**Kick-off: foldable toy camera quadcopter**

Toy retailers want a small four-rotor camera drone that a child can fly indoors and in calm, dry air outdoors, then fold into a school bag. We make toys with our own tooling and assembly lines. Plan for 100,000 a year and a factory cost of 16 euros, for a shelf price near 50.

What it has to do:

- **Flight:** hover for 0.14 h (about 8.4 minutes) on one charge of a 3.7 V lithium supply, drawing about 18 W. It carries nothing but its camera. The mass budget is 137 g, ready to fly.
- **Room:** no more than 360 mm in length or width when ready to fly. Folded, with its propellers still on, it fits a tray of 210 x 180 x 70 mm. Blade protection may be packed beside it.
- **Handling:** children will pick it up by one rotor. A hand's 20 N on the end of an arm, up, down or against the open position, must break nothing. Folding needs no tools, and the arms stay where they are put.
- **Touch:** a light push of 2 N from outside, on a curtain or a sleeve, must not reach the blades.
- **Picture:** live 720p video to a phone. The user sets the view by hand, anywhere from level to straight down.
- **Control:** 50 m range in the licence-free 2.4 GHz band. The pilot must be able to tell at dusk which way it points.
- **Charging:** the battery comes out without tools and charges from the USB micro-B lead that we already pack with other toys.
- **Repair:** a parent or a shop can change a propeller or a motor with a screwdriver, without soldering.

Please come back with a layout, the drive sums and an honest list of what still needs a test. Where a target can't be met, say by how much.

The designer's answer:

**What each rotor has to lift**

The budget of 137 g asks 34 g of each rotor. With walls meant to stand a child's grip, the pieces add up to 155 g, or 157 g with leads. I therefore size the drive for 157 / 4 = 39 g, or 0.385 N, per rotor.

**Large, slow rotors**

Ideal hover power falls as diameter grows. Small direct-driven propellers of 75 mm would need 135 / 75 = 1.8 times the ideal power of 135 mm ones. Even without a gear's 12% loss, the same charge would last about 0.09 h instead of 0.14 h.

Going larger loses too. The 360 mm limit would allow about 150 mm, but at equal lift the torque grows with diameter. The motor hovers at an estimated 1.46 A of its rated 1.62 A, and 11% more would leave it no margin.

So the propellers are 135 mm, with their axes on a 153 mm square. Their tips pass 18 mm apart, and they clear the roof by nearly 3 mm.

**A gearbox in a 28 mm pod**

Brushless motors with their controllers would run cooler and last longer, but four sets don't suit a 16 euro product. I use brushed coreless motors, 8.5 x 20 mm, each switched by one MOSFET.

Such a motor gives 0.97 mN m rated, while the rotor wants about 4.2 in a hover. An 8-tooth pinion and a 44-tooth gear of module 0.3 give 5.5:1, so 0.97 x 5.5 x 0.88 = 4.7 mN m rated and 6.5 peak. At the motor's 36,000 rpm the rotor could turn at 6,500; the hover needs about 4,900.

A 9:54 pair would put the motor 9.45 mm off the axis. With its 5 mm sleeve radius that makes 14.5, and the pod's bore radius is 13.1. At 7.8 mm centres it fits. Eight teeth would be undercut, so the profiles are shifted by 0.55 module.

The motor is pressed into a carrier of glass-filled PP, which takes up hardly any water, so damp doesn't loosen the Ø8.44 bore. The steel rotor shaft runs in two bronze bushes. Lift passes from the gear's hub into the upper bush, the cap, the carrier and one screw into the arm. Air enters by two windows under the guard and leaves by three slots under the arm.

**Arms that fold in the level plane**

Arms that fold downward would need a lock that holds against 20 N pressed down on them. With upright hinges the lugs carry that push, and the lift too, and in flight little more than the rotor's reaction, 6.5 mN m at most, tries to turn the arm. A moulded click finger, which I expect to hold about 0.1 N m, is enough.

Front arms fold back and rear arms forward, through 110°. That brings the rotor axes on each side 34 mm apart. The Ø28 pods then clear each other by 6 mm and their lenses by 3.4 mm. With the same hinges, arms 2 mm longer would make the lenses touch.

**A child's grip at the hinge**

20 N at the rotor, 38 mm from the hinge, gives 0.76 N m. Pushed against the open stop, two keys at a mean radius of 6.45 mm share it: 760 / 6.45 / 2 = 59 N each. On 1.9 x 1.7 mm of contact that is 18 MPa, which ABS stands. The upper shell's stops are only about 1.35 mm thick there, and their bending has still to be worked out.

Up and down is harder. Each Ø6.3 post is moulded on the lower shell and enters a seat in the upper one. A screw through the post ties both, a second screw closes the lug, and gussets brace the flanks behind. I estimate 38 MPa away from point contacts, near the yield of ABS, with the pod moving about 6 mm.

**Guards above the blades**

A full ring round each rotor would put more mass at the end of the arm. Each guard is a 98 mm bar on two slim struts, which run below the blades and turn up outside them. The bar stands about 7.4 mm above the blade tips. It plugs into the pod with two keys and two springy prongs, and must come off before the arm folds right in. About 2.5 N on the bar should bend it into the blades' path, so it is meant for a touch and not a crash. Each bar covers only 2 x atan(49 / 67.6) = 72° round its rotor: from the nose, the tail and between the guards at the sides, a sleeve can still reach the blades. A crash can be into a child's face, so the processor is to stop all motors at a blow of 1.5 g sideways, or 3 g up or down. Sideways that is 1.5 x 9.81 x 0.157 = 2.3 N, only 8% under the estimate for the bar, so this threshold must be set again once the bar's stiffness is measured; up or down it is about twice what full throttle gives. The blades must be soft and blunt enough not to cut as they run down. Both need a test, and softer blades may cost lift.

**Camera and lamps**

The camera hangs in a recess under the nose, in a drum that turns between two cheeks. A squeezed O-ring on each trunnion should hold any angle, and pegs stop it at level and at 90° down. A servo would add cost and mass for a view that the user sets by hand. Red lamps on the left pods, green on the right and white in the nose show the heading.

**Power, boards and leads**

The hover draws about 4.8 A: 4.8 x 3.7 = 17.8 W. A 900 mAh cell then gives up 4.8 x 0.14 = 0.67 Ah, three quarters of its charge. It sits in a slide-in case with its own USB charger, and its 10 A connector carries 9.3 A at most.

The flight board lies level in the middle, with the radio, sensors and motor switches. A bought Wi-Fi board serves the camera. Every motor and pod lamp brings its own leads and plug; the leads run behind the arm's cover and round the hinge post. The Wi-Fi board's plug is four-way and the nose lights' five-way, so they can't be swapped. A motor lead in its neighbour's socket would answer the wrong channel, and at home nobody may check. The two clockwise rotors' motors therefore have three-way plugs and the others two-way ones, and the opposite corner is out of a lead's reach. The power button works a hardware latch that cuts the supply whatever the processor does.

**What moulding asks of the shapes**

At 100,000 a year nearly every made piece is injection moulded:

- Shells, arms, caps, guards and camera case are ABS.
- Propellers and battery case are PP.
- Lenses and button are PC, and the feet are TPE.
- The gear is acetal, moulded over the shaft's knurl; the pinion is nylon.

Most walls are 0.9 to 1.15 mm, and most ribs have 0.55 to 0.7° of draft. Openings in the belly let the mould reach under the battery's hooks and rail, so the lower shell needs no slide. The upper shell needs one, for the light holes. All the pod's outward openings face one way, so one slide forms them. Shafts are cut and pointed from wire, then knurled and ground.

**Order of assembly and repair**

1. Build each gearbox, lower it into its arm and screw it from below. Press on the foot, lay the leads and close the cover.
2. Screw the camera under the nose, then fit the Wi-Fi board and flight board.
3. Set the arms on their posts, plug in the leads, close the upper shell and drive eight screws from below.
4. Slide in the battery and check every motor's channel and direction. Then fit propellers and guards.

A propeller comes off with one set screw. For a motor, the body is opened, the arm's leads are unplugged and the arm is lifted off its post, the guard, foot and wire cover come off, the gearbox is unscrewed from the arm, and the motor is pulled out of its sleeve. The spare comes with its pinion and plug fitted.

**Check against the brief**

Blades that can't cut as they run down are missed. Their softness and edges have to be worked out on trial propellers, together with the lift they cost; the model that follows still has blades of plain PP. They, the gaps between the guards and the unwritten firmware for a blow and for a blocked rotor hold up its release, since each leaves a child open to harm.

- **Mass, 137 g:** missed. It is 157 g, 20 g over. Thinner walls would stand less of a child's grip, and the drive is sized for 157 g: can you accept that mass?
- **Hover, 0.14 h at about 18 W from 3.7 V:** to be tested. The sums rest on an estimated motor winding.
- **Ready to fly, 360 mm:** met, 322 wide and 315 long with guards.
- **Folded tray:** met, about 183 x 162 x 59 mm with the blades turned 25° from the body's length.
- **20 N on an arm:** to be tested. The stops stand the contact pressure, but not yet provably the bending; up and down is near yield, and if a lug cracks its walls must grow.
- **Folding without tools, arms staying put:** folding is met; the click's hold is to be tested.
- **2 N touch:** missed outside the 72° that each bar covers. The guards must be drawn further round, within the 360 mm. On the bars it is to be tested, against an estimated 2.5 N.
- **View from level to straight down:** the range is met, 0 to 90°. The O-rings' hold and the 720p picture are to be tested.
- **50 m range, and heading at dusk:** to be tested.
- **Battery and charging:** met, by a finger latch and a micro-B socket in the pack.
- **Repair:** met for a propeller, with one set screw. A motor needs no soldering, but whether a parent can pull it out of its press fit is to be tested.
- **Factory cost, 16 euros:** not costed. Brushed motors, the hand-set camera and moulds with few slides serve it.
- **Yearly 100,000:** the moulded pieces suit it.

Weak spots I accept: lift is an estimated 1.45 times the weight at 3.7 V and only 1.35 at 3.5 V, so climbing fades with the charge. The arms click but don't lock. 
Another can't stay: the stop at a blow and the cut-off for a blocked rotor still need their firmware. The cut-off is to hold each motor to 2.2 A and switch all four off within 0.1 s of a rotor's blocking. It must be written and proved on a held rotor, or a motor stalled by hair goes on pulling and heating. The stop must be proved in trial crashes.

design.py (build123d, millimetres) builds the pieces and their assembly, and ends with product, the parts list, where each made piece names the folder of its shop programs. Its other words: bodies: what moves as one, the first standing still; joins: how the copies of a body hold; joints: a tree, each at 0 in the pose drawn; stops: copies that meet at the end of a range; couples: gears, screws, belts and cables; followers: pushed along until they touch; cables: drawn only; order: each copy with the way it comes from, and how far; show: about six seconds of the product at work; limbs: a latch, tab or flap that bends as part of its piece; yearly: how many are made in a year; spec: the ratings, loads, sizes and flows of such a product; drives: what moves each axis; balances: it walks, flies, swims or balances. Part 1 of 2:

FILE: design.py
"""Folding toy camera quadcopter. The nose points to -y, the drone's left is +x."""

import functools
import math

from build123d import *


# ---- Moulding and screws
DRAFT = 0.7  # ribs, bosses, arms, pods and guards
SHELL_DRAFT = 1  # the body's flanks
SHELL, FLANK = 1.0, 1.15  # walls of both shells, and the upper shell's sides and the gussets, which carry the lugs
WALL, PLATE, RIB = 0.9, 1.0, 0.9  # walls of the pods and the battery case, of caps and covers, and ribs
STOUT, CLEAR = 1.0, 1.05  # walls that carry or locate something, and those of lenses and button
SCREW_D, SCREW_L, SCREW_HEAD = 1.4, 4, 2.7  # thread-forming pan head
PILOT, CLEARANCE, BOSS = 1.1, 1.6, 3.1
LEAD_IN = 0.3

# ---- Body
BODY_L, BODY_W, CORNER_R, EDGE_R = 136, 50, 4.5, 4
BELLY, CHIN, TOP = 10, 30, 51  # heights of the underside, the underside of the nose, and the top
SEAM = 32  # the shells part here
CHIN_FLOOR = CHIN + STOUT
BELLY_FRONT = -45.5
LIGHT_D, LIGHT_X, LIGHT_Z, LIGHT_FLANGE = 8, 16.3, 40, 10
LED_D, LED_SEAT = 3, 3.06  # LEDs are glued into their lenses
LIGHT_Y = -BODY_L / 2 + FLANK + 0.25  # front of the lens's flange, which is glued to the wall
SYMBOL_D, SYMBOL_LINE, SYMBOL_GAP = 10, 1.3, 4.6  # the power button's ring and bar
BUTTON_FLANGE, BUTTON_PROUD, BUTTON_TRAVEL = 12, 0.7, 0.25
BUTTON_PAD, BUTTON_GAP, BUTTON_GUIDE = 1.3, 0.4, 2.6  # the roof round the symbol, the room under it, and the ring that centres the flange first
BUTTON_FLAT = BUTTON_FLANGE / 2 - 0.6  # from the axis: a flat on the flange keeps the gate's stub off that ring
BUTTON_Z = TOP - BUTTON_PAD - BUTTON_GAP
GUSSETS, GUSSET_L = (-48, -26, 26, 48), (4.5, 8)  # brace the flanks where the lugs' sides meet them: places, and reach in the lower and upper shell
NOSE_TABS, TAIL_TABS, TAB_H = (-8, 8), (-19, 19), 1.5  # with the lower gussets they locate the upper shell
VENT_W, VENT_PITCH = 3.2, 4.6  # in the belly

# ---- Arms and hinges. An arm's own x runs from its hinge out through the rotor; arm A folds toward +y
ROTOR = 76.5  # the rotor axes stand on a square
ARM_ANGLE, ARM_L, ARM_W = 37.5, 38, 18
FOLD = 110
ARM_BOTTOM, ARM_TOP = 32.2, 39.2
LUG_BOTTOM, SLOT_TOP, LUG_TOP, LUG_L = 28.5, 39.4, 43, 36
LUG_ROOF, HUB_BACKING = 1.2, 0.8  # the upper lug's top, and what thickens the arm's hub between its webs
SLOT_R, SLOT_END = 9.3, -3.6
PIVOT_D, PIVOT_TOP, PIVOT_PLAY, KNUCKLE_D = 6.3, 41.6, 0.15, 8.5  # the lower lug's post, and the arm's hub that turns on it
PIVOT_SCREW_D, PIVOT_SCREW_L, PIVOT_SCREW_HEAD, PIVOT_BOSS, PIVOT_SCREW_Z = 1.7, 5, 3.2, 3.6, 36.1  # ties both lugs through the post
SHIM_BORE, SHIM_T = 6.6, 0.3  # lies on the post's shoulder
WIRE_WAY = 4.2  # width of the notches that an arm's leads and their plugs pass
KEY_R, KEY_HALF = (5.5, 7.4), 29  # two stop keys on the arm: radii, half their angle
FINGER_AT, FINGER_W, FINGER_R, FINGER_TOP = 180 + ARM_ANGLE, 7, (5.15, 6.35), 38.05  # detent finger in the lug
NUB_R, TOOTH_R, DETENT_Z, DETENT_LAND = 7.78, 7.15, 36.7, 0.4  # the tips of the nub in its middle and of the arm's two teeth
DETENT_HOLD, DETENT_ENTRY = 45, 35  # their flanks, from the way they slide
LUG_SCREW, LUG_RIB_END = (-12.4, -5.1), -17
COVER_SCREW, COVER_RIBS, COVER_START = -22.5, (-17, -28), 8.4
PIP_D, PIP_PITCH = 1.2, 2.4  # one pip on arms and propellers A, two on B

# ---- Pods
POD_R, POD_WAIST, POD_TOP, SOLE_R = 14, 31, 46.5, 5
POD_RIM = POD_TOP - PLATE  # the cap's seam
FOOT_H = 9.6  # the soft foot hides the pod's screw
POD_BORE_R, FOOT_SEAT_D, FOOT_SEAT_H = 13.08, 12.4, 2.2
POST_D, POST_TOP = 7.2, 52.6
LENS_Z, LENS_AXIS, LENS_R, LENS_ARC = 24.2, 8, 7.8, 14.2  # a spindle: its middle, its axis, its largest radius, its side's arc
LAMP_Z, LAMP_X, LAMP_TUBE = 16, 7.2, 5.1  # the lamp's plug passes the tube's hole
WINDOW_W, WINDOW_Z = 9.4, (20, 30.5)  # behind the lens; its lower edge keeps the motor from dropping
INLET_Y, INLET_Z = (3.4, 7), (33.8, 36.4)  # two, under the guard's root, either side of the motor
OUTLET_R, OUTLET_ARC, OUTLET_Z = 10.1, (19, 35), (22.4, 30)  # three slots under the arm, level with the motor's bare end

# ---- Rotor drive
MODULE, PINION_TEETH, GEAR_TEETH, SHIFT = 0.3, 8, 44, 0.55
BACKLASH, PINION_TIP, GEAR_TIP, ROOT_GAP = 0.08, 0.8, 1.25, 0.3  # the last three in modules; contact ratio 1.29, and 1.14 with centres 0.1 too wide
CENTRES = MODULE * (PINION_TEETH + GEAR_TEETH) / 2
MOTOR_D, MOTOR_L, MOTOR_SHAFT, MOTOR_SHAFT_L, MOTOR_NOSE = 8.5, 20, 1, 5, 3
DECK = 40.1  # underside of the carrier's deck, and the motor's face
SLEEVE_L, SLEEVE_R, SLEEVE_BORE, STEM_D = 8, 5.02, 8.44, 3.4  # a closed sleeve, in a resin that takes up no water
PINION_Z, GEAR_Z, GEAR_HUB, GEAR_RECESS = (41.2, 45), (41.6, 44.3), 3.4, 10.2
GATE_R, GATE_PAD = 3.6, 1.4  # three pads on the gear's web take its gates, clear of shaft and bush
SHAFT_D, SHAFT_JOURNAL, SHAFT_Z = 1.5, 1.46, (39.1, 57.8)
SHAFT_FLAT, SHAFT_NOTCH, NOTCH_W = 0.5, 0.3, 0.9  # from the axis: the flat drives the propeller, and its screw's point stands in the notch
BUSH_BORE, BUSH_D, BUSH_L, BUSH_SEAT = 1.5, 4, 2, 3.96
LOWER_BUSH, UPPER_BUSH, END_FLOAT = GEAR_Z[0] - BUSH_L, 49.6, 0.4  # the gear between them keeps both bushes in their seats
CAP_SCREWS = ((-3.4, 9.4), (-3.4, -9.4))

# ---- Propeller
PROP_D, HUB_D, HUB_Z = 135, 9, (53.1, 59)
PROP_POSE = (0, -3, 2, 5)
BLADE_Z, BLADE_T, BLADE_EDGE, BLADE_CAMBER = 56.1, 0.95, 0.7, 0.08
BLADE = ((2, 8.6, 32), (24, 11.2, 22), (47, 11.8, 15.5), (68, 11.8, 11.5))
HUB_SCREW_L, HUB_SCREW_Z = 3, 55.7  # a set screw, sunk in the hub's far side
BALANCE = 0.15  # the blades stand so far off the axis, against that screw's weight

# ---- Guard. It wards off a touch, not a crash: 2.5 N on the bar, 1.6 times the drone's weight, bends its slim struts to the blades' path
GUARD_Z = (37, 40)
ROOT_X, ROOT_W, TAB_X, TAB_W, GUARD_GROOVE = 20.5, 21, 27.5, 7.6, 0.5
STRUT_START, STRUT_ANGLE, STRUT_W = (10, 8.2), 15.8, 2.4
KNEE_X, BAR_X, BAR_L, BAR_T, BAR_BOW, BAR_Z = 67.3, 67.6, 98, 2.8, 1.2, (64.9, 69.3)
PRONG_Y, PRONG_ROOT, PRONG_TIP, PRONG_BOTTOM = (5.2, 6.4), 12.4, 0.4, 37.8  # shallower than the keys, so that a guard won't go in upside down
CATCH, BARB, BARB_FLANK = (2.8, 5.1), 0.5, 45  # the carrier's step, and the prong's barb behind it: depth and flank
GUARD_KEY_Y, GUARD_KEY_TIP, GUARD_PLAY, LEDGE_X = (7.4, 9.4), 0.6, 0.1, (1.6, 2.5)
GUARD_AWAY = 200  # a guard is free after 13, and is laid aside before its arm is folded right in

# ---- Camera
TILT_Y, TILT_Z, TILT = -55, 19.5, 90
BARREL_R, BARREL_L = 9.2, 25.6
FACE_W, FACE_H, FACE_R, SNOUT_L, EYE_D = 19.2, 14.8, 2.5, 13, 6.2
CHEEK_X, CHEEK_T, CHEEK_R = 13, 4.2, 9.4
TRUNNION_D, TRUNNION_L, CHEEK_SCREW, CHEEK_PEG = 5, 3, 6.5, 1.5
CASE, SENSOR_W, SENSOR_T, CASE_PEGS = 1.1, 8, 4.5, ((10.8, -4.6), (-10.8, 4.6))

# ---- Battery
CELL_W, CELL_L, CELL_T, CELL_BOARD, CELL_Y = 30, 42, 8, 4, 40.5
PACK_W, PACK_FRONT, PACK_BOTTOM, PACK_RIM, PACK_HEEL = 33, -9, BELLY + SHELL + 0.1, 21.1, 63.8  # the cell may swell by 1
PACK_PLAY, PACK_CORNER, PACK_LEAD = 0.2, 2, 0.5
CUSHION_W, CUSHION_L, CUSHION_T = 20, 30, 1.5  # foam on the cell, which the lid squeezes by 27%: it holds the cell down and gives as it swells
LATCH_W, LATCH_T, LATCH_Y, LATCH_CATCH, LATCH_LIFT, LATCH_STOP = 18, 1.6, (42.2, 59), 0.8, 4.4, 14.1  # a finger frees it with 3 to 4 N
THUMB_W, LIP_W, LIP_H = 12, 20, 2.5  # the belly's notch lets that finger pull the pack out by its lip
CONTACT_W, CONTACT_L, CONTACT_Z, CONTACT_PITCH, EAR = 9, 4.5, 16.1, 4.6, 1.1
USB_W, USB_H, CHARGER_W, CHARGER_L, CHARGER_X = 7.5, 2.7, 7.9, 5.2, 10.8  # USB micro-B; it faces into the bay, so the pack is charged outside
HOOK_Y, BULKHEAD_Y, RAIL_END, RAIL_H, BAY_SLOT = 6, 37, 22, 3, 3  # hooks, and a rail overhead from the mouth, guide the pack

# ---- Boards
BOARD_W, BOARD_L, BOARD_T, BOARD_R, BOARD_Z, BOARD_HOLE = 45, 43, 0.8, 2, 26, 1.7
BOARD_TOP = BOARD_Z + BOARD_T
BOARD_SCREWS = [(x, y) for y in (-19, 19) for x in (-20, 20)]
MOTOR_SOCKET, MOTOR_PITCH, LAMP_SOCKET = (10.6, 16.8), 2, (19.3, 13.3)
CAMERA_SOCKET, LIGHT_SOCKET, SUPPLY_PADS, AERIAL_PAD, BAROMETER = (-19.6, -5), (19.6, -4.5), (0, -11.6), (20.5, 8.8), (0, 16.7)
LIGHT_POLES = 5  # the last is empty: it makes the nose lights' plug too wide for the camera's socket
WIDE_POLES = 3  # the first is empty: it makes the plugs of the clockwise rotors' motors too wide for their neighbours' sockets
SWITCH_W, SWITCH_H, SWITCH_BODY, SWITCH_RIM, SWITCH_HEAD, SWITCH_PINS = 6, 7.3, 3.5, 4.3, 2.4, (6.5, 4.5)
WIFI_W, WIFI_L, WIFI_Y = 22, 16, -35
FOAM_AT, FOAM_D, FOAM_HOLE, FOAM_T, RING_T = (0, 16.1), 10.4, 4.4, 2, 1.5  # bare foam on a ring of tape, so that no glue lies over the barometer
TAPE_T, PAD_R = 1, 1

SLOPE = math.tan(math.radians(DRAFT))
SHELL_SLOPE = math.tan(math.radians(SHELL_DRAFT))
ON_FLOOR = (Align.CENTER, Align.CENTER, Align.MIN)

# Each corner: its side (+x is left), its end (+y is rear), and its hand (1: arm A, rotor anticlockwise from above)
CORNERS = {"front left": (1, -1, 1), "rear right": (-1, 1, 1), "front right": (-1, -1, -1), "rear left": (1, 1, -1)}
PODS = [Location((s * ROTOR, e * ROTOR, 0), e * (90 - s * (90 - ARM_ANGLE))) for s, e, _ in CORNERS.values()]
HINGES = [pod * Pos(-ARM_L, 0, 0) for pod in PODS]
HANDS = [hand for _, _, hand in CORNERS.values()]


# ---- Features that many pieces share

def level(z):
    return Plane.XY.offset(z)


def polar(r, angle):
    return r * math.cos(math.radians(angle)), r * math.sin(math.radians(angle))


def span(x0, x1, y0, y1, r=0, mode=Mode.ADD):
    """A rectangle from edge to edge, in the open sketch."""
    with Locations(((x0 + x1) / 2, (y0 + y1) / 2)):
        if r:
            RectangleRounded(abs(x1 - x0), abs(y1 - y0), r, mode=mode)
        else:
            Rectangle(abs(x1 - x0), abs(y1 - y0), mode=mode)


def outline(*points, mode=Mode.ADD):
    """A polygon in the open sketch, whichever way its corners run."""
    turn = sum(a[0] * b[1] - b[0] * a[1] for a, b in zip(points, points[1:] + points[:1]))
    Polygon(*(points if turn > 0 else points[::-1]), align=None, mode=mode)


def block(x0, x1, y0, y1, z0, z1, mode=Mode.ADD):
    """A low block, without draft."""
    with Locations(((x0 + x1) / 2, (y0 + y1) / 2, (z0 + z1) / 2)):
        Box(abs(x1 - x0), abs(y1 - y0), abs(z1 - z0), mode=mode)


def rib(x0, x1, y0, y1, root, tip, mode=Mode.ADD):
    """A drafted rib or pocket, with the sizes given at its tip."""
    with BuildSketch(level(tip), mode=Mode.PRIVATE) as section:
        span(x0, x1, y0, y1)
    extrude(section.sketch, amount=root - tip, taper=-DRAFT, mode=mode)


def boss(d, root, tip, mode=Mode.ADD):
    """A drafted boss or cored hole, of diameter d at its tip."""
    radii = (d / 2 + abs(tip - root) * SLOPE, d / 2)
    with Locations((0, 0, min(root, tip))):
        Cone(*(radii if tip > root else radii[::-1]), abs(tip - root), align=ON_FLOOR, mode=mode)


def pin(d, z0, z1, mode=Mode.ADD):
    """A straight pin or seat."""
    with Locations((0, 0, min(z0, z1))):
        Cylinder(d / 2, abs(z1 - z0), align=ON_FLOOR, mode=mode)


def seat(d, mouth, floor, lead=LEAD_IN):
    """A straight hole with a lead-in at its mouth."""
    pin(d, mouth, floor, Mode.SUBTRACT)
    radii = (d / 2 + lead, d / 2 - 0.1)
    with Locations((0, 0, mouth if floor > mouth else mouth - lead - 0.1)):
        Cone(*(radii if floor > mouth else radii[::-1]), lead + 0.1, align=ON_FLOOR, mode=Mode.SUBTRACT)


def sector(r0, r1, a0, a1):
    """Part of a ring, in the open sketch."""
    Circle(r1)
    Circle(r0, mode=Mode.SUBTRACT)
    outline((0, 0), polar(2 * r1, a0), polar(2 * r1, (a0 + a1) / 2), polar(2 * r1, a1), mode=Mode.INTERSECT)


def at_lugs(feature, mode=Mode.ADD):
    """A feature of lug A at all four lugs, mirrored for arms B."""
    add([hinge * (feature if hand > 0 else feature.mirror(Plane.XZ)) for hinge, hand in zip(HINGES, HANDS)], mode=mode)


def cone_r(z):
    return SOLE_R + (POD_R - (ARM_TOP - POD_WAIST) * SLOPE - SOLE_R) * z / POD_WAIST


# ---- Body

def hull(front, to, inset=0):
    """The body from the seam up or down to a level, with rounded edges; with an inset, the room inside it."""
    way = math.copysign(1, to - SEAM)
    with BuildPart() as part:
        with BuildSketch(level(SEAM)):
            span(inset - BODY_W / 2, BODY_W / 2 - inset, front + inset, BODY_L / 2 - inset, CORNER_R - inset)
        extrude(amount=to - way * inset - SEAM, taper=SHELL_DRAFT)
        if abs(to - SEAM) > EDGE_R:
            fillet(part.edges().group_by(Axis.Z)[-1 if way > 0 else 0], EDGE_R - inset)
    return part.part


def upper_room():
    return hull(-BODY_L / 2, TOP + FLANK - SHELL, FLANK)


def lug(to, inset=0):
    """A hinge lug from the seam up or down to a level; with an inset, the room inside it."""
    r = ARM_W / 2 - inset
    with BuildPart() as part:
        with BuildSketch(level(SEAM)):
            Circle(r)
            span(-LUG_L, 0, -r, r)
        extrude(amount=to - math.copysign(inset, to - SEAM) - SEAM, taper=DRAFT)
    return part.part


def swing(z0, z1, grow=0):
    """The room that an arm sweeps in its lug; it narrows from z0 to z1."""
    r = SLOT_R + grow
    touch, along = Vector(*polar(r - 0.05, FOLD + 90)), Vector(*polar(1, FOLD))
    with BuildPart() as part:
        with BuildSketch(level(z0)):
            outline((SLOT_END - grow, -ARM_W), (ARM_W, -ARM_W), (ARM_W, ARM_W), tuple(touch + along * ARM_W)[:2], tuple(touch)[:2], (SLOT_END - grow, -ARM_W / 3))
        extrude(amount=z1 - z0, taper=DRAFT)
        boss(2 * (r - abs(z1 - z0) * SLOPE), z0, z1)
    return part.part


LUG_FLOOR, LUG_CEILING = LUG_BOTTOM + SHELL, LUG_TOP - LUG_ROOF
PIVOT_SEAT, PIVOT_LID = PIVOT_D + 0.25, PIVOT_SCREW_Z + SHELL


def upper_lug_room():
    with BuildPart() as room:
        add(lug(LUG_CEILING + SHELL, SHELL))
        add(swing(LUG_CEILING + 1, SEAM - 1, SHELL + 0.15), mode=Mode.SUBTRACT)  # the wall that ends the slot
        add(swing(SEAM - 1, LUG_CEILING + 1) & lug(LUG_CEILING + SHELL, SHELL))
        add(swing(SEAM - 1, LUG_CEILING + 1).split(level(SLOT_TOP), Keep.BOTTOM))
        pin(KNUCKLE_D, SLOT_TOP, LUG_CEILING, Mode.SUBTRACT)  # the post's seat
        for start in (FOLD / 2 + KEY_HALF, FOLD / 2 + KEY_HALF + 180):  # two stops; both bear, open and folded
            with BuildSketch(level(SLOT_TOP)):
                sector(PIVOT_SEAT / 2 + 0.4, ARM_W / 2 - 0.5, start, start + 180 - FOLD - 2 * KEY_HALF)
            extrude(amount=LUG_CEILING - SLOT_TOP, mode=Mode.SUBTRACT)
        with Locations(LUG_SCREW):
            boss(BOSS, LUG_CEILING, SEAM, Mode.SUBTRACT)
        x, y = LUG_SCREW  # webs tie the screw's boss to the slot's wall and the lug's side
        rib(x, x + 4, y - RIB / 2, y + RIB / 2, LUG_CEILING, SEAM, Mode.SUBTRACT)
        rib(x - RIB / 2, x + RIB / 2, y - 3.6, y, LUG_CEILING, SEAM, Mode.SUBTRACT)
    return room.part


def upper_lug_holes():
    with BuildPart() as holes:
        pin(PIVOT_SEAT, SLOT_TOP - 1, LUG_CEILING)
        with Locations((0, 0, SLOT_TOP)):
            Cone(PIVOT_SEAT / 2 + LEAD_IN, PIVOT_SEAT / 2 - 0.1, LEAD_IN + 0.1, align=ON_FLOOR)
        with Locations(LUG_SCREW):
            boss(PILOT - 0.1, SEAM, SEAM + SCREW_L + 2)
    return holes.part


def pivot_boss():
    """Enters the post first as the body is closed, and takes the post's screw."""
    with BuildPart() as part:
        boss(PIVOT_BOSS, LUG_CEILING, PIVOT_LID)
        chamfer(part.edges().group_by(Axis.Z)[0], LEAD_IN)
        seat(0.8 * PIVOT_SCREW_D, PIVOT_LID, LUG_CEILING, 0.2)
    return part.part


def gussets(root, tip, reach):
    """Ribs inside both flanks, which reach in from the wall at their root and run out at their tip."""
    edge = BODY_W / 2 - SHELL - 1.6
    with BuildPart() as part:
        for side in (-1, 1):
            for y in GUSSETS:
                rib(side * (BODY_W / 2 - reach), side * BODY_W / 2, y - FLANK / 2, y + FLANK / 2, root, tip)
        with BuildSketch(Plane.XZ):
            outline((-edge, tip), (edge, tip), (BODY_W / 2 - reach, root), (reach - BODY_W / 2, root))
        extrude(amount=BODY_L, both=True, mode=Mode.SUBTRACT)
    return part.part


def symbol(grow=0):
    """The power button's open ring and bar."""
    with BuildSketch() as sketch:
        Circle(SYMBOL_D / 2 + grow)
        Circle(SYMBOL_D / 2 - SYMBOL_LINE - grow, mode=Mode.SUBTRACT)
        span(grow - SYMBOL_GAP / 2, SYMBOL_GAP / 2 - grow, -SYMBOL_D, 0, mode=Mode.SUBTRACT)
        with Locations((0, -SYMBOL_D / 4)):
            SlotCenterToCenter(SYMBOL_D / 2 - 0.6, SYMBOL_LINE + 2 * grow, rotation=90)
    return sketch.sketch


@functools.cache
def make_upper_shell():
    with BuildPart() as shell:
        add(hull(-BODY_L / 2, TOP))
        at_lugs(lug(LUG_TOP))
        add(upper_room(), mode=Mode.SUBTRACT)
        at_lugs(upper_lug_room(), Mode.SUBTRACT)
        at_lugs(upper_lug_holes(), Mode.SUBTRACT)
        at_lugs(pivot_boss())
        add(gussets(TOP, SEAM + TAB_H + 0.5, GUSSET_L[1]) & hull(-BODY_L / 2, TOP, SHELL / 2))
        reach = BODY_W / 2 - GUSSET_L[1] + 2
        for y in GUSSETS[1:3]:  # ribs across the roof tie the inner gussets
            block(-reach, reach, y - FLANK / 2, y + FLANK / 2, TOP - SHELL - 2.4, TOP - SHELL)
        pin(BUTTON_FLANGE + 0.3 + 2 * RIB, BUTTON_Z - BUTTON_GUIDE, TOP - SHELL)  # pad and guide for the button
        seat(BUTTON_FLANGE + 0.3, BUTTON_Z - BUTTON_GUIDE, TOP - BUTTON_PAD)
        extrude(level(TOP) * symbol(0.2), amount=-BUTTON_PAD, dir=(0, 0, 1), mode=Mode.SUBTRACT)
        with BuildSketch(Plane.XZ.offset(BODY_L / 2)):
            with Locations((-LIGHT_X, LIGHT_Z), (LIGHT_X, LIGHT_Z)):
                Circle(LIGHT_D / 2)
        extrude(amount=-3, mode=Mode.SUBTRACT)
    return shell.part


def slant(rise, angle):
    """How far a flank at that angle runs while it rises so much."""
    return rise / math.tan(math.radians(angle))


NUB_W = DETENT_LAND + 2 * slant(NUB_R - FINGER_R[1], DETENT_HOLD)
LUG_SCREW_Z = SEAM - SHELL


def nub_window():
    """The opening in the lug's floor through which the mould reaches under the nub."""
    with BuildPart() as part:
        rib(FINGER_R[1], NUB_R + 0.1, -NUB_W / 2 - 0.05, NUB_W / 2 + 0.05, LUG_BOTTOM - 1, DETENT_Z)
    return Rot(0, 0, FINGER_AT) * part.part


def detent_finger():
    """An upright leaf with a nub in its middle; 5 to 6 N bend it as a tooth passes, which holds an arm with about 0.1 N m."""
    with BuildPart() as part:
        with BuildSketch(level(FINGER_TOP)):
            span(*FINGER_R, -FINGER_W / 2, FINGER_W / 2)
            Circle(TOOTH_R - 0.25, mode=Mode.INTERSECT)
        extrude(amount=LUG_FLOOR - FINGER_TOP, taper=-0.55)
        with BuildSketch(level(DETENT_Z)):
            outline((FINGER_R[1], -NUB_W / 2), (NUB_R, -DETENT_LAND / 2), (NUB_R, DETENT_LAND / 2), (FINGER_R[1], NUB_W / 2))
        extrude(amount=FINGER_TOP - DETENT_Z)
    return Rot(0, 0, FINGER_AT) * part.part


def lower_lug_fittings():
    with BuildPart() as part:
        boss(PIVOT_D, ARM_BOTTOM, PIVOT_TOP)
        chamfer(part.edges().group_by(Axis.Z)[-1], LEAD_IN)
        boss(PIVOT_BOSS + 0.2, PIVOT_TOP, PIVOT_LID, Mode.SUBTRACT)
        pin(KNUCKLE_D - 0.3, LUG_FLOOR, ARM_BOTTOM)  # shoulder
        block(LUG_RIB_END, 0, 1, 1 + STOUT, LUG_FLOOR, SEAM)  # stiffens the lug, and keeps the leads from the finger
        add(detent_finger())
        with Locations(LUG_SCREW):
            pin(SCREW_HEAD + 0.4 + 2 * SHELL, LUG_FLOOR, SEAM)
    return part.part


def lower_lug_holes():
    with BuildPart() as holes:
        add(nub_window())
        pin(KNUCKLE_D - 0.3 - 2 * 1.3, LUG_BOTTOM, ARM_BOTTOM - 1.4)
        boss(PIVOT_SCREW_HEAD + 0.4, LUG_BOTTOM, PIVOT_SCREW_Z)
        pin(PIVOT_SCREW_D + 0.2, PIVOT_SCREW_Z, PIVOT_LID)
        with Locations(LUG_SCREW):
            pin(SCREW_HEAD + 0.4, LUG_BOTTOM, LUG_SCREW_Z)
            pin(CLEARANCE, LUG_SCREW_Z, SEAM)
    return holes.part


BAY_X = PACK_W / 2 + PACK_PLAY
PACK_TOP = PACK_RIM + WALL
BAY_TOP = PACK_TOP + PACK_PLAY
HOOK_L, HOOK_RAMP = 3, 3.5
PLUG_Y = (SUPPLY_PADS[1] - CONTACT_L / 2, SUPPLY_PADS[1] + CONTACT_L / 2)
CHEEK_MID = CHEEK_X + CHEEK_T / 2


def belly_windows():
    """The mouth, and the openings through which the mould reaches under the bay's hooks, bulkhead and rail."""
    with BuildPart() as part:
        for side in (-1, 1):
            rib(side * (BAY_X - 2.2), side * (BAY_X + 0.05), HOOK_Y - HOOK_L - 0.5, HOOK_Y + HOOK_RAMP + 0.5, BELLY - 1, BAY_TOP + 1.2)
        rib(-BAY_X - 0.1, BAY_X + 0.1, BULKHEAD_Y - BAY_SLOT / 2, BULKHEAD_Y + BAY_SLOT / 2, BELLY - 1, BAY_TOP + 1.5)
        rib(-BAY_SLOT / 2, BAY_SLOT / 2, RAIL_END - 0.5, PACK_HEEL + 1, BELLY - 1, BAY_TOP)
        rib(-BAY_X, BAY_X, PACK_HEEL, BODY_L / 2 + 2, BELLY - 1, BAY_TOP)
    return part.part


def tab_room():
    """The room inside the upper shell's rim, narrowing to a lead-in."""
    inset = FLANK + 0.1
    with BuildPart() as part:
        with BuildSketch(level(SEAM)):
            RectangleRounded(BODY_W - 2 * inset, BODY_L - 2 * inset, CORNER_R - inset)
        extrude(amount=TAB_H / 2)
        extrude(part.faces().sort_by(Axis.Z)[-1], amount=TAB_H / 2, taper=30)
    return part.part


@functools.cache
def make_lower_shell():
    floor = BELLY + SHELL
    with BuildPart() as shell:
        add([hull(BELLY_FRONT, BELLY), hull(-BODY_L / 2, CHIN)])
        at_lugs(lug(LUG_BOTTOM))
        add([hull(BELLY_FRONT, BELLY, SHELL), hull(-BODY_L / 2, CHIN_FLOOR - SHELL, SHELL)], mode=Mode.SUBTRACT)
        at_lugs(lug(LUG_BOTTOM, SHELL), Mode.SUBTRACT)
        at_lugs(lower_lug_fittings())
        at_lugs(lower_lug_holes(), Mode.SUBTRACT)

        # Gussets and ribs, which stand past the seam and locate the upper shell; a bulkhead ties the rear lugs over the battery
        with BuildPart(mode=Mode.PRIVATE) as tabs:
            add(gussets(BELLY, SEAM + TAB_H, GUSSET_L[0]))
            rib(-BODY_W / 2, BODY_W / 2, BULKHEAD_Y - RIB / 2, BULKHEAD_Y + RIB / 2, BELLY, LUG_FLOOR)
            for end, places in ((-1, NOSE_TABS), (1, TAIL_TABS)):
                for x in places:
                    rib(x - RIB / 2, x + RIB / 2, end * (BODY_L / 2 - SHELL - 1.6), end * BODY_L / 2, BELLY, SEAM + TAB_H)
        for room in (hull(BELLY_FRONT, BELLY, SHELL / 2), hull(-BODY_L / 2, CHIN, SHELL / 2), tab_room()):
            add(tabs.part & room)
        reach = BODY_W / 2 - GUSSET_L[0] + 1  # a rib across the belly ties the front gussets
        block(-reach, reach, GUSSETS[1] - FLANK / 2, GUSSETS[1] + FLANK / 2, floor, floor + 2.8)

        # Nose: pegs and holes for the camera's cheeks, and a way for the camera's cable and for air
        for side in (-1, 1):
            with Locations((side * CHEEK_MID, TILT_Y + CHEEK_PEG)):
                pin(1.5, CHIN - 1.8, CHIN)
            with Locations((side * CHEEK_MID, TILT_Y + CHEEK_SCREW)):
                pin(CLEARANCE, CHIN, CHIN_FLOOR, Mode.SUBTRACT)
        block(-8, 8, TILT_Y - 4, BELLY_FRONT - 0.2, CHIN, CHIN_FLOOR, Mode.SUBTRACT)

        # Posts for the flight board, cored from below
        with Locations(*BOARD_SCREWS):
            boss(BOSS, floor, BOARD_Z)
            seat(PILOT, BOARD_Z, BOARD_Z - SCREW_L, 0.2)
            boss(1.4, BELLY, BOARD_Z - SCREW_L - 1.2, Mode.SUBTRACT)

        # Battery bay: side rails with flared ends, the rail overhead, and ramped hooks at the far end
        for side in (-1, 1):
            with BuildSketch(level(floor - 0.2)):
                for y0, y1 in ((PACK_FRONT, 15), (RAIL_END + 1, PACK_HEEL - 1)):
                    outline(*[(side * (BAY_X + x), y) for x, y in ((0, y0), (0, y1 - 3), (0.7, y1), (0.7 + RIB, y1), (RIB, y1 - 3), (RIB, y0))])
            extrude(amount=2.2)
            rib(side * BAY_X, side * (BAY_X + STOUT), HOOK_Y - HOOK_L, HOOK_Y + HOOK_RAMP, floor, BAY_TOP + 1.2 + RIB)
        add(belly_windows(), mode=Mode.SUBTRACT)
        for x in (-BAY_X - 0.5, BAY_X - 1.8):
            with BuildSketch(Plane.YZ.offset(x)):
                outline(*[(HOOK_Y + y, BAY_TOP + z) for y, z in ((-HOOK_L, 0), (0, 0), (HOOK_RAMP, 1.2), (HOOK_RAMP, 1.2 + RIB), (0, 1.3), (-HOOK_L, 1.3))])
            extrude(amount=2.3)
        block(-0.6, 0.6, RAIL_END, BODY_L / 2 - SHELL, BAY_TOP, BAY_TOP + RAIL_H)

        # The plug's pocket grips its ears both ways, so that neither push nor pull reaches the solder; it also stops the battery
        half, back = CONTACT_W / 2 + 0.25, PLUG_Y[0] - 0.15
        for side in (-1, 1):
            rib(0, side * (half + EAR + RIB), back - STOUT, back, floor, CONTACT_Z + 2)
            rib(side * (half + EAR), side * (half + EAR + RIB), back - STOUT, back + EAR + 0.3 + STOUT, floor, CONTACT_Z + 2)
            rib(side * half, side * (half + EAR + RIB), back + EAR + 0.3, back + EAR + 0.3 + STOUT, floor, CONTACT_Z + 2)
            rib(side * half, side * (half + STOUT), back + EAR + 0.3, PACK_FRONT - 0.1, floor, CONTACT_Z + 2)

        # The latch's window, the finger's notch, and vents
        with BuildSketch(level(BELLY)):
            span(-LATCH_W / 2 - 0.5, LATCH_W / 2 + 0.5, LATCH_Y[0], LATCH_Y[1] + 0.2, 0.4)
            span(-THUMB_W / 2, THUMB_W / 2, LATCH_Y[0], PACK_HEEL + 1)
            with Locations((0, 6)):
                with GridLocations(VENT_PITCH, 0, 5, 1):
                    SlotOverall(26, VENT_W, rotation=90)
            with Locations((-2 * VENT_PITCH, 27.5), (2 * VENT_PITCH, 27.5)):
                with GridLocations(VENT_PITCH, 0, 3, 1):
                    SlotOverall(12, VENT_W, rotation=90)
            with Locations((-14, WIFI_Y), (14, WIFI_Y)):
                with GridLocations(VENT_PITCH, 0, 2, 1):
                    SlotOverall(WIFI_L - 4, VENT_W, rotation=90)
        extrude(amount=SHELL, mode=Mode.SUBTRACT)
    return shell.part


@functools.cache
def make_power_button():
    """Milky, so that the board's lamp lights it. Its origin is on the flange's top."""
    foot = BOARD_TOP + SWITCH_RIM - BUTTON_Z
    with BuildPart() as button:
        pin(BUTTON_FLANGE, -CLEAR, 0)
        block(-BUTTON_FLANGE, BUTTON_FLANGE, BUTTON_FLAT, BUTTON_FLANGE, -CLEAR, 0, Mode.SUBTRACT)
        extrude(symbol(), amount=TOP + BUTTON_PROUD - BUTTON_Z, dir=(0, 0, 1))
        chamfer(button.edges().group_by(Axis.Z)[-1], 0.2)
        boss(5, -CLEAR, foot)
        boss(1.9, foot + SWITCH_H - SWITCH_RIM, -CLEAR - 0.5, Mode.SUBTRACT)
        head = SWITCH_HEAD / 2 - 0.02  # pressed on the tactile switch's square head
        block(-head, head, -head, head, foot, foot + SWITCH_H - SWITCH_RIM, Mode.SUBTRACT)
    return button.part


LIGHT_TUBE_L = 4.6


@functools.cache
def make_nose_lens():
    """Looks along +z; its origin is on the flange's front."""
    with BuildPart() as lens:
        pin(LIGHT_D - 0.15, 0, LIGHT_Y + BODY_L / 2)
        chamfer(lens.edges().group_by(Axis.Z)[-1], 0.15)
        pin(LIGHT_FLANGE, -CLEAR, 0)
        boss(LAMP_TUBE, -CLEAR, -LIGHT_TUBE_L)
        seat(LED_SEAT, -LIGHT_TUBE_L, -0.2, 0.2)  # for a 3 mm LED
    return lens.part


# ---- Arm and pod

def pod_room():
    with BuildPart() as room:
        with BuildSketch(Plane.YZ):
            waist = POD_BORE_R - (POD_RIM - POD_WAIST) * SLOPE
            floor = FOOT_H + WALL
            outline((0, floor), (cone_r(floor) - WALL, floor), (waist, POD_WAIST - 0.3), (POD_BORE_R + SLOPE, POD_RIM + 1), (0, POD_RIM + 1))
        revolve(axis=Axis.Z)
    return room.part


def beam(hollow=False):
    """The arm's flat beam, widest at its top; or the wire channel under its skin."""
    r, top = (ARM_W / 2 - STOUT, ARM_TOP - WALL) if hollow else (ARM_W / 2, ARM_TOP)
    with BuildPart() as part:
        with BuildSketch(level(top)):
            with Locations((-ARM_L, 0)):
                Circle(r)
            span(-ARM_L, 0, -r, r)
        extrude(amount=ARM_BOTTOM - top - hollow, taper=-DRAFT if hollow else DRAFT)
    return part.part


def pod_outlets():
    """Three slots let the motor's air out below the arm; the middle one runs on up into the channel, for the leads."""
    with BuildPart() as part:
        rib(-POD_R - 1.5, 0, -WIRE_WAY / 2, WIRE_WAY / 2, LAMP_Z, ARM_TOP - WALL)
        for side in (-1, 1):
            with BuildSketch(level(OUTLET_Z[1])):
                sector(OUTLET_R - 1, POD_R + 1.5, *(180 + side * angle for angle in OUTLET_ARC))
            extrude(amount=LAMP_Z - OUTLET_Z[1], taper=-DRAFT)
        boss(2 * OUTLET_R - 0.1, ARM_TOP, LAMP_Z, Mode.SUBTRACT)
    return part.part


def pod_openings():
    """All that opens outward: the window behind the lens, the lamp's hole, the air inlets and the guard's stepped sockets."""
    with BuildSketch(Plane.YZ.offset(LAMP_X - 2)) as sketch:
        with Locations((0, WINDOW_Z[1] - WINDOW_W / 2)):
            Circle(WINDOW_W / 2)
        span(-WINDOW_W / 2, WINDOW_W / 2, WINDOW_Z[0], WINDOW_Z[1] - WINDOW_W / 2)
        with Locations((0, LAMP_Z)):
            Circle(LAMP_TUBE / 2 + 0.05)
        for side in (-1, 1):
            span(side * INLET_Y[0], side * INLET_Y[1], *INLET_Z, 1)
            span(side * (CATCH[1] - BARB - GUARD_PLAY), side * GUARD_KEY_Y[1], PRONG_BOTTOM - GUARD_PLAY, GUARD_Z[1] + GUARD_PLAY)
            span(side * (GUARD_KEY_Y[0] - GUARD_PLAY), side * (GUARD_KEY_Y[1] + GUARD_PLAY), GUARD_Z[0] - GUARD_PLAY, GUARD_Z[1] + GUARD_PLAY)
    return sketch.sketch


def tooth(way):
    """A detent tooth beside the nub, steep toward it, in the open sketch; its root runs out in the arm's wall."""
    near = DETENT_LAND / 2 + slant(NUB_R - TOOTH_R, DETENT_HOLD) - 0.03
    far, rise = near + DETENT_LAND, ARM_W / 2 - WALL / 2 - TOOTH_R
    outline((TOOTH_R, way * near), (TOOTH_R, way * far), (TOOTH_R + rise, way * (far + slant(rise, DETENT_ENTRY))), (TOOTH_R + rise, way * (near - slant(rise, DETENT_HOLD))))


COVER_TOP = ARM_BOTTOM + PLATE
CARRIER_KEY = POD_BORE_R - 1.6


@functools.cache
def arm_body():
    """Arm A without its pip."""
    ceiling, floor = ARM_TOP - WALL, FOOT_H + WALL
    rim = POD_RIM - 0.1  # the carrier's stem seats first
    with BuildPart() as pod:
        with BuildSketch(Plane.XZ):
            outline((0, FOOT_H), (cone_r(FOOT_H), FOOT_H), (cone_r(POD_WAIST), POD_WAIST), (POD_R, ARM_TOP), (POD_R - (rim - ARM_TOP) * SLOPE, rim), (0, rim))
        revolve(axis=Axis.Z)
    with BuildPart() as arm:
        add(beam())
        add(beam(hollow=True), mode=Mode.SUBTRACT)
        for x in COVER_RIBS:  # slotted ribs hold the leads and carry the cover
            rib(x - RIB / 2, x + RIB / 2, WALL / 2 - ARM_W / 2, ARM_W / 2 - WALL / 2, ceiling, COVER_TOP)
            rib(x - 1, x + 1, -WIRE_WAY / 2 - 0.8, WIRE_WAY / 2 + 0.8, COVER_TOP, ceiling, Mode.SUBTRACT)
        with Locations((COVER_SCREW, 0)):
            boss(BOSS, ceiling, COVER_TOP)
            seat(PILOT, COVER_TOP, ceiling, 0.2)

        add(pod.part)
        add(pod_room(), mode=Mode.SUBTRACT)
        with BuildPart(mode=Mode.PRIVATE) as fittings:
            with BuildSketch(level(OUTLET_Z[0])):  # the outlets' sill
                sector(OUTLET_R - WALL, POD_R, 180 - 50, 180 + 50)
            extrude(amount=LAMP_Z - OUTLET_Z[0], taper=-DRAFT)
            for side in (-1, 1):  # a stepped rib: a ledge under the guard's key, a wall beside it, and a key for the carrier
                for y, top in ((GUARD_KEY_Y[0] + 0.8, GUARD_Z[0] - GUARD_PLAY), (GUARD_KEY_Y[1] + GUARD_PLAY, DECK - 0.1), (CARRIER_KEY + 0.2, DECK + WALL)):
                    with BuildSketch(level(DECK + WALL)):
                        span(*LEDGE_X, side * y, side * POD_R)
                    step = extrude(amount=FOOT_H - DECK - WALL, taper=-0.55, mode=Mode.PRIVATE)
                    add(step.split(level(top + 1e-3), Keep.BOTTOM))
        add(fittings.part & pod.part)
        add(pod_outlets(), mode=Mode.SUBTRACT)
        extrude(pod_openings(), amount=POD_R, dir=(1, 0, 0), mode=Mode.SUBTRACT)
        pin(STEM_D + 0.2 + 2 * RIB, floor, floor + 1.2)  # centres the carrier's stem
        seat(STEM_D + 0.2, floor + 1.2, floor)
        pin(CLEARANCE, FOOT_H, floor, Mode.SUBTRACT)
        pin(FOOT_SEAT_D, FOOT_H - FOOT_SEAT_H, FOOT_H)  # the foot's spigot, with ribs that bite into the soft foot
        chamfer(arm.edges().group_by(Axis.Z)[0], LEAD_IN)
        with PolarLocations(FOOT_SEAT_D / 2 - 0.3, 8):
            pin(1, FOOT_H - FOOT_SEAT_H + 2 * LEAD_IN, FOOT_H)
        pin(FOOT_SEAT_D - 2 * WALL, FOOT_H - FOOT_SEAT_H, FOOT_H, Mode.SUBTRACT)

        # The closed hub turns on the lug's post; two webs tie it to the first rib, and the leads drop out between them
        for side in (-1, 1):
            rib(-ARM_L, COVER_RIBS[1], side * (KNUCKLE_D / 2 - 0.1 - STOUT), side * (KNUCKLE_D / 2 - 0.1), ceiling, COVER_TOP)
        rib(-ARM_L, KNUCKLE_D / 2 + HUB_BACKING - ARM_L, STOUT - KNUCKLE_D / 2, KNUCKLE_D / 2 - STOUT, ceiling, COVER_TOP)
        with Locations((-ARM_L, 0)):
            boss(KNUCKLE_D, ceiling, ARM_BOTTOM + SHIM_T)
            boss(PIVOT_D + PIVOT_PLAY, ARM_BOTTOM, PIVOT_TOP, Mode.SUBTRACT)
            with Locations((0, 0, ARM_BOTTOM + SHIM_T)):
                Cone(PIVOT_D / 2 + 1.5 * LEAD_IN, PIVOT_D / 2, 1.5 * LEAD_IN, align=ON_FLOOR, mode=Mode.SUBTRACT)
        root = Plane((-ARM_L, 0, ARM_TOP))
        with BuildPart(mode=Mode.PRIVATE) as keys:
            for middle in (-FOLD / 2, 180 - FOLD / 2):
                with BuildSketch(root):
                    sector(*KEY_R, middle - KEY_HALF, middle + KEY_HALF)
                extrude(amount=PIVOT_TOP - ARM_TOP)
            chamfer(keys.edges().group_by(Axis.Z)[-1], 0.5)
        add(keys.part)
        with BuildSketch(root.offset(-WALL)):  # one tooth holds it open, the other folded
            for angle, way in ((FINGER_AT, -1), (FINGER_AT - FOLD, 1)):
                with Locations(Rot(0, 0, angle)):
                    tooth(way)
            Circle(ARM_W / 2 - WALL / 2, mode=Mode.INTERSECT)
        extrude(amount=DETENT_Z - ceiling)
    return arm.part


def arm_pips(count):
    """On the cone, under the outlets."""
    with Locations((0.1 - cone_r(LAMP_Z), 0)):
        with GridLocations(0, PIP_PITCH, 1, count):
            pin(PIP_D, LAMP_Z, LAMP_Z + 2.6)


@functools.cache
def make_arm_a():
    with BuildPart() as arm:
        add(arm_body())
        arm_pips(1)
    return arm.part


@functools.cache
def make_arm_b():
    with BuildPart() as arm:
        add(arm_body())
        mirror(about=Plane.XZ, mode=Mode.REPLACE)
        arm_pips(2)
    return arm.part


@functools.cache
def make_wire_cover():
    """Closes the arm's channel from below; its inner end tucks in over the lower lug's rim."""
    half = ARM_W / 2 - STOUT - 0.1
    with BuildPart() as cover:
        with BuildSketch(level(ARM_BOTTOM)):
            span(COVER_START - 3 - ARM_L, -POD_R - 0.1, -half, half, 0.8)
            with Locations((-ARM_L, 0)):
                Circle(COVER_START, mode=Mode.SUBTRACT)
            with Locations((COVER_SCREW, 0)):
                Circle(CLEARANCE / 2, mode=Mode.SUBTRACT)
        extrude(amount=PLATE)
    return cover.part


@functools.cache
def make_foot():
    shoulder = FOOT_H - FOOT_SEAT_H - 0.1
    grip = FOOT_SEAT_D / 2 - 0.12
    with BuildPart() as foot:
        with BuildSketch(Plane.XZ) as half:
            outline((0, 0), (SOLE_R, 0), (cone_r(FOOT_H) - 0.15, FOOT_H), (grip + LEAD_IN, FOOT_H), (grip, FOOT_H - LEAD_IN), (grip, shoulder), (SOLE_R - 0.6, 0.9), (0, 0.9))
            fillet(half.vertices().sort_by_distance((SOLE_R, 0, 0))[0], 0.6)
        revolve(axis=Axis.Z)
    return foot.part


def spindle(inset=0):
    """The pod lens's swell: an arc turned about an upright line."""
    with BuildPart() as part:
        with BuildSketch(Plane.XZ):
            with Locations((LENS_R - LENS_ARC, 0)):
                Circle(LENS_ARC - inset)
            span(-2 * LENS_ARC, 0, -LENS_ARC, LENS_ARC, mode=Mode.SUBTRACT)
        revolve(axis=Axis.Z)
    return Location((LENS_AXIS, 0, LENS_Z), 180) * part.part


def pod_skin(grow):
    with BuildPart() as part:
        with BuildSketch(Plane.XZ):
            outline((0, 0), (SOLE_R + grow, 0), (cone_r(POD_WAIST) + grow, POD_WAIST), (POD_R + grow, ARM_TOP), (0, ARM_TOP))
        revolve(axis=Axis.Z)
    return Rot(0, 0, 180) * part.part


@functools.cache
def make_pod_lens():
    with BuildPart() as lens:
        add(spindle())
        add([spindle(CLEAR), pod_skin(0.03)], mode=Mode.SUBTRACT)
        with BuildPart(Plane.YZ, mode=Mode.PRIVATE) as tube:  # spigot, and socket for a 3 mm LED
            with Locations((0, LAMP_Z)):
                pin(LAMP_TUBE, LAMP_X, POD_R)
        add(tube.part & spindle(WALL / 2))
        with BuildPart(Plane.YZ, mode=Mode.PRIVATE) as socket:
            with Locations((0, LAMP_Z)):
                pin(LED_SEAT, LAMP_X, POD_R)
        add(socket.part & spindle(CLEAR - 0.05), mode=Mode.SUBTRACT)
    return lens.part


@functools.cache
def make_pod_cap():
    with BuildPart() as cap:
        pin(2 * (POD_R - (POD_RIM - ARM_TOP) * SLOPE), POD_RIM, POD_TOP)
        pin(2 * POD_BORE_R - 0.25, POD_RIM - 1.2, POD_RIM)  # spigot in the pod's mouth
        chamfer(cap.edges().group_by(Axis.Z)[0], LEAD_IN)
        pin(2 * POD_BORE_R - 0.25 - 2 * PLATE, POD_RIM - 1.2, POD_RIM, Mode.SUBTRACT)
        with PolarLocations(POD_BORE_R, 3):  # only three short arcs of it stand
            block(-6, 1, -9.5, 9.5, POD_RIM - 1.2, POD_RIM, Mode.SUBTRACT)
        boss(POST_D - 0.1, POD_TOP, POST_TOP)
        boss(BUSH_D + 0.5, POD_RIM, UPPER_BUSH - LEAD_IN, Mode.SUBTRACT)
        seat(BUSH_SEAT, UPPER_BUSH - LEAD_IN, UPPER_BUSH + BUSH_L, 0.25)
        pin(2.2, UPPER_BUSH, POST_TOP, Mode.SUBTRACT)
        with Locations(*CAP_SCREWS):
            boss(BOSS, POD_RIM, DECK + WALL)
            seat(PILOT, DECK + WALL, DECK + SCREW_L + 0.6, 0.2)
    return cap.part


STEM_PILOT_TOP = FOOT_H + WALL + SCREW_L

@functools.cache
def make_carrier():
    top, floor = DECK + WALL, FOOT_H + WALL
    with BuildPart() as carrier:
        with Locations((CENTRES, 0)):  # the motor's sleeve
            boss(2 * SLEEVE_R, DECK, DECK - SLEEVE_L)
        boss(BUSH_D + 2 * RIB, DECK, LOWER_BUSH - WALL)
        boss(STEM_D, LOWER_BUSH - WALL, floor)
        rib(0, CENTRES - MOTOR_D / 2, -RIB / 2, RIB / 2, DECK, DECK - SLEEVE_L)
        for side in (-1, 1):  # the guard's barbs ride along these walls and drop behind their ends
            block(CATCH[0], CENTRES - 1.2, side * (CATCH[1] - RIB), side * CATCH[1], PRONG_BOTTOM - 0.3, DECK)
        with Locations((CENTRES, 0)):
            seat(SLEEVE_BORE, DECK - SLEEVE_L, DECK)
        with BuildSketch(level(DECK)):
            Circle(CENTRES + SLEEVE_R + SLEEVE_L * SLOPE + 0.01)
            span(-POD_R, CAP_SCREWS[0][0] - 2.6, -POD_R, POD_R, mode=Mode.SUBTRACT)
            with Locations((CENTRES, 0), (-2.4, 4.8), (-2.4, -4.8)):  # for the pinion, and for air
                Circle(1.8, mode=Mode.SUBTRACT)
            for side in (-1, 1):  # notches for the pod's keys
                span(LEDGE_X[0] - 0.1, LEDGE_X[1] + 0.1, side * CARRIER_KEY, side * POD_R, mode=Mode.SUBTRACT)
        extrude(amount=WALL)
        pin(BUSH_D + 2 * RIB, top, GEAR_Z[0] - 0.1)
        with Locations(*CAP_SCREWS):  # cups that centre the cap's bosses
            pin(BOSS + 0.04 + 2 * RIB, top, top + 0.6)
            seat(BOSS + 0.04, top + 0.6, top, 0.2)
            pin(CLEARANCE, DECK, top, Mode.SUBTRACT)
        seat(BUSH_SEAT, GEAR_Z[0] - 0.1, LOWER_BUSH, 0.2)
        boss(1.7, LOWER_BUSH, STEM_PILOT_TOP, Mode.SUBTRACT)  # the stem is cored right through
        seat(PILOT, floor, STEM_PILOT_TOP, 0.2)
    return carrier.part


def teeth(count, shift, addendum, dedendum, thinned=0):
    """An involute gear's outline, with a tooth on +x; inside the base circle the flanks run radially."""
    pressure = math.radians(20)
    pitch = MODULE * count / 2
    base, root, tip = pitch * math.cos(pressure), pitch + MODULE * (shift - dedendum), pitch + MODULE * (shift + addendum)
    involute = lambda a: math.tan(a) - a
    thick = MODULE * (math.pi / 2 + 2 * shift * math.tan(pressure)) - thinned
    half = lambda r: math.degrees(thick / (2 * pitch) + involute(pressure) - involute(math.acos(min(1, base / r))))
    start = max(base, root)
    flank = (start, (start + tip) / 2, tip)
    with BuildSketch() as sketch:
        with BuildLine():
            for k in range(count):
                a = 360 * k / count
                for way in (-1, 1):
                    ThreePointArc(*[polar(r, a + way * half(r)) for r in flank])
                    if start > root:
                        Line(polar(root, a + way * half(root)), polar(start, a + way * half(start)))
                Line(polar(tip, a - half(tip)), polar(tip, a + half(tip)))
                Line(polar(root, a + half(root)), polar(root, a + 360 / count - half(root)))
        make_face()
    return sketch.sketch


@functools.cache
def make_pinion():
    with BuildPart() as pinion:
        extrude(level(PINION_Z[0]) * teeth(PINION_TEETH, SHIFT, PINION_TIP, GEAR_TIP + ROOT_GAP), amount=PINION_Z[1] - PINION_Z[0], dir=(0, 0, 1))
        seat(MOTOR_SHAFT - 0.03, *PINION_Z, 0.08)
    return pinion.part


GEAR_HUB_Z = (GEAR_Z[0], UPPER_BUSH - END_FLOAT)  # it rests on the lower bush, and in flight lifts against the upper
GEAR_ORIGIN = sum(GEAR_HUB_Z) / 2  # gear and shaft have their origin in the middle of the knurl, onto which the gear shrinks


def on_shaft(*heights):
    return [z - GEAR_ORIGIN for z in heights]


@functools.cache
def make_spur_gear():
    (low, high), hub = on_shaft(*GEAR_Z), on_shaft(*GEAR_HUB_Z)
    middle = (low + high) / 2
    with BuildPart() as gear:
        extrude(level(low) * teeth(GEAR_TEETH, -SHIFT, GEAR_TIP, PINION_TIP + ROOT_GAP, BACKLASH), amount=high - low, dir=(0, 0, 1))
        for way, face in ((-1, low), (1, high)):
            pin(GEAR_RECESS, middle + way * PLATE / 2, face, Mode.SUBTRACT)
        for end in hub:
            boss(GEAR_HUB, middle, end)
        with PolarLocations(GATE_R, 3):
            pin(GATE_PAD, low, middle)
        pin(SHAFT_D, *hub, Mode.SUBTRACT)  # moulded over the shaft's knurl
    return gear.part


def shaft_profile(journal=SHAFT_JOURNAL):
    r, wire = journal / 2, SHAFT_D / 2
    (foot, tip), (low, high) = on_shaft(*SHAFT_Z), on_shaft(*GEAR_HUB_Z)
    under_gear = [(r, low), (wire, low), (wire, high), (r, high)] if r < wire else []
    return [(0, foot), (r - 0.2, foot), (r, foot + 0.2), *under_gear, (r, tip - 0.3), (r - 0.2, tip), (0, tip)]


# How far each ground face lies from the axis, and where it starts and ends
SHAFT_FACES = ((SHAFT_FLAT, *on_shaft(HUB_Z[0], SHAFT_Z[1])), (SHAFT_NOTCH, *on_shaft(HUB_SCREW_Z - NOTCH_W / 2, HUB_SCREW_Z + NOTCH_W / 2)))


@functools.cache
def make_rotor_shaft():
    """It is knurled under the gear; its journals, and the flat and notch for the propeller, are ground."""
    with BuildPart() as shaft:
        with BuildSketch(Plane.XZ):
            outline(*shaft_profile())
        revolve(axis=Axis.Z)
        for y, low, high in SHAFT_FACES:
            block(-SHAFT_D, SHAFT_D, y, SHAFT_D, low, high, Mode.SUBTRACT)
    return shaft.part


def blade_line(radius, chord, pitch, lift=0):
    """Trailing edge, middle and leading edge of a blade's camber line."""
    (y, z), (bow_z, bow_y) = polar(chord / 2, pitch), polar(BLADE_CAMBER * chord, pitch)
    mid = BLADE_Z + lift - bow_z / 3
    return (radius, -y, mid - z), (radius, -bow_y, mid + bow_z), (radius, y, mid + z)


def blade():
    with BuildPart() as part:
        for row in BLADE:
            edge = BLADE_EDGE / 2 / math.cos(math.radians(row[2]))
            crown = BLADE_T / 2 / math.cos(math.radians(row[2]))
            faces = [[blade_line(*row, way * lift)[k][1:] for k, lift in enumerate((edge, crown, edge))] for way in (-1, 1)]
            with BuildSketch(Plane.YZ.offset(row[0])):
                with BuildLine():
                    ThreePointArc(*faces[0])
                    Line(faces[0][2], faces[1][2])
                    ThreePointArc(*faces[1][::-1])
                    Line(faces[1][0], faces[0][0])
                make_face()
        loft()
        with BuildSketch(level(HUB_Z[0] - 2)):  # rounds the tip's corners
            span(-5, PROP_D / 2, -BLADE[-1][1] / 2, BLADE[-1][1] / 2, 2)
        extrude(amount=10, mode=Mode.INTERSECT)
    return part.part


HUB_SCREW_Y = SHAFT_NOTCH + HUB_SCREW_L  # under its head, which stays off the hub so that the point bears


def hub_screw_hole():
    with BuildPart(Plane.ZX) as hole:
        with Locations((HUB_SCREW_Z, 0)):
            pin(PILOT, SHAFT_FLAT, HUB_D)
            pin(SCREW_HEAD + 0.2, HUB_SCREW_Y - 0.2, HUB_D)
    return hole.part


def propeller_body(pips):
    """Turns anticlockwise from above."""
    with BuildPart() as prop:
        for end in HUB_Z:
            boss(HUB_D, BLADE_Z, end)
        with Locations((0, -BALANCE)):
            with PolarLocations(0, 2):
                add(blade())
                with Locations((BLADE[1][0], 0)):  # under each blade
                    with GridLocations(PIP_PITCH, 0, pips, 1):
                        pin(PIP_D, BLADE_Z - 0.3, BLADE_Z + 0.5)
        with BuildSketch(level(HUB_Z[0])):  # the hub is cored from below, either side of the screw's rib
            Circle(HUB_D / 2 - 1)
            Circle(1.8, mode=Mode.SUBTRACT)
            span(-1.5, 1.5, -HUB_D, HUB_D, mode=Mode.SUBTRACT)
        extrude(amount=SHAFT_Z[1] - HUB_Z[0], taper=DRAFT, mode=Mode.SUBTRACT)
        with BuildSketch(level(HUB_Z[0])):  # a D-shaped bore, whose floor stops on the shaft's tip
            Circle(SHAFT_JOURNAL / 2 + 0.01)
            span(-SHAFT_D, SHAFT_D, SHAFT_FLAT + 0.01, SHAFT_D, mode=Mode.SUBTRACT)
        extrude(amount=SHAFT_Z[1] - HUB_Z[0], mode=Mode.SUBTRACT)
        seat(SHAFT_D, HUB_Z[0], HUB_Z[0] + 0.2)
        add(hub_screw_hole(), mode=Mode.SUBTRACT)
    return prop.part


@functools.cache
def make_propeller_a():
    with BuildPart() as prop:
        add(propeller_body(pips=1))
    return prop.part


@functools.cache
def make_propeller_b():
    with BuildPart() as prop:
        add(propeller_body(pips=2))
        mirror(about=Plane.YZ, mode=Mode.REPLACE)
    return prop.part


UPRIGHT_TOP_X = BAR_X - 0.4  # the uprights' inner face, where they meet the bar
UPRIGHT_FOOT_X = KNEE_X - BAR_T + 0.3


def bar_plan():
    near, far, half = BAR_X, BAR_X + BAR_T, BAR_L / 2
    with BuildSketch() as sketch:
        with BuildLine():
            outer = ThreePointArc((far - BAR_BOW, -half), (far, 0), (far - BAR_BOW, half))
            end = Line(outer @ 1, (near - BAR_BOW, half))
            inner = ThreePointArc(end @ 1, (near, 0), (near - BAR_BOW, -half))
            Line(inner @ 1, outer @ 0)
        make_face()
    return sketch.sketch


@functools.cache
def make_guard():
    low, high = GUARD_Z
    with BuildPart() as guard:
        with BuildSketch(Plane.XZ) as side:  # the struts run out and bend up
            outline((0, low), (KNEE_X, low), (UPRIGHT_TOP_X + BAR_T - 0.2, BAR_Z[0]), (UPRIGHT_TOP_X, BAR_Z[0]), (UPRIGHT_FOOT_X, high), (0, high))
            fillet(side.vertices().sort_by_distance((KNEE_X, low, 0))[0], 2.5)
            fillet(side.vertices().sort_by_distance((UPRIGHT_FOOT_X, high, 0))[0], 1.5)
        extrude(amount=BAR_L / 2, both=True)
        with BuildSketch(level(low)):
            for way in (-1, 1):
                with Locations(Location((STRUT_START[0], way * STRUT_START[1]), way * STRUT_ANGLE)):
                    span(0, BAR_X, -STRUT_W / 2, STRUT_W / 2)
        extrude(amount=BAR_Z[0] - low, taper=-0.55, mode=Mode.INTERSECT)
        with BuildSketch(level(BAR_Z[0])):
            add(bar_plan())
        extrude(amount=BAR_Z[1] - BAR_Z[0], taper=DRAFT)
        with BuildSketch(level(low)):  # the root, with its finger tab
            span(STRUT_START[0], ROOT_X, -ROOT_W / 2, ROOT_W / 2)
            span(ROOT_X, TAB_X, -TAB_W / 2, TAB_W / 2)
        extrude(amount=high - low)
        pin(2 * POD_R + 0.04, low - 1, high + 1, Mode.SUBTRACT)
        with BuildSketch(level(low)):  # keys
            for way in (-1, 1):
                inner, outer = GUARD_KEY_Y
                outline(*[(x, way * y) for x, y in ((POD_R, inner), (GUARD_KEY_TIP, inner), (GUARD_KEY_TIP, outer - 0.6), (GUARD_KEY_TIP + 1, outer), (POD_R, outer))])
        extrude(amount=high - low)
        with BuildSketch(level(PRONG_BOTTOM)):  # prongs; each presses with 1.2 N as its barb passes, and about 5 N pull the guard out
            (inner, outer), crest = PRONG_Y, CATCH[1] - BARB
            flank = lambda y: (CATCH[0] + 0.04 + slant(y - CATCH[1], BARB_FLANK), y)
            for way in (-1, 1):
                outline(*[(x, way * y) for x, y in ((POD_R, inner), flank(inner), flank(crest), (flank(crest)[0] - 0.3, crest), (PRONG_TIP, inner + 0.2), (PRONG_TIP, outer), (POD_R, outer))])
        extrude(amount=high - PRONG_BOTTOM)
        for way in (-1, 1):  # grooves beside the tab, and coring from below
            block(POD_R - 2, ROOT_X, way * TAB_W / 2, way * (TAB_W / 2 + 1), high - GUARD_GROOVE, high, Mode.SUBTRACT)
            block(POD_R + 0.6, ROOT_X - 1.2, way * (TAB_W / 2 + 1.6), way * (ROOT_W / 2 - 2.2), low, high - 1.2, Mode.SUBTRACT)
        block(POD_R + 1.2, TAB_X - 1.2, 1.2 - TAB_W / 2, TAB_W / 2 - 1.2, low, high - 1.2, Mode.SUBTRACT)
    return guard.part
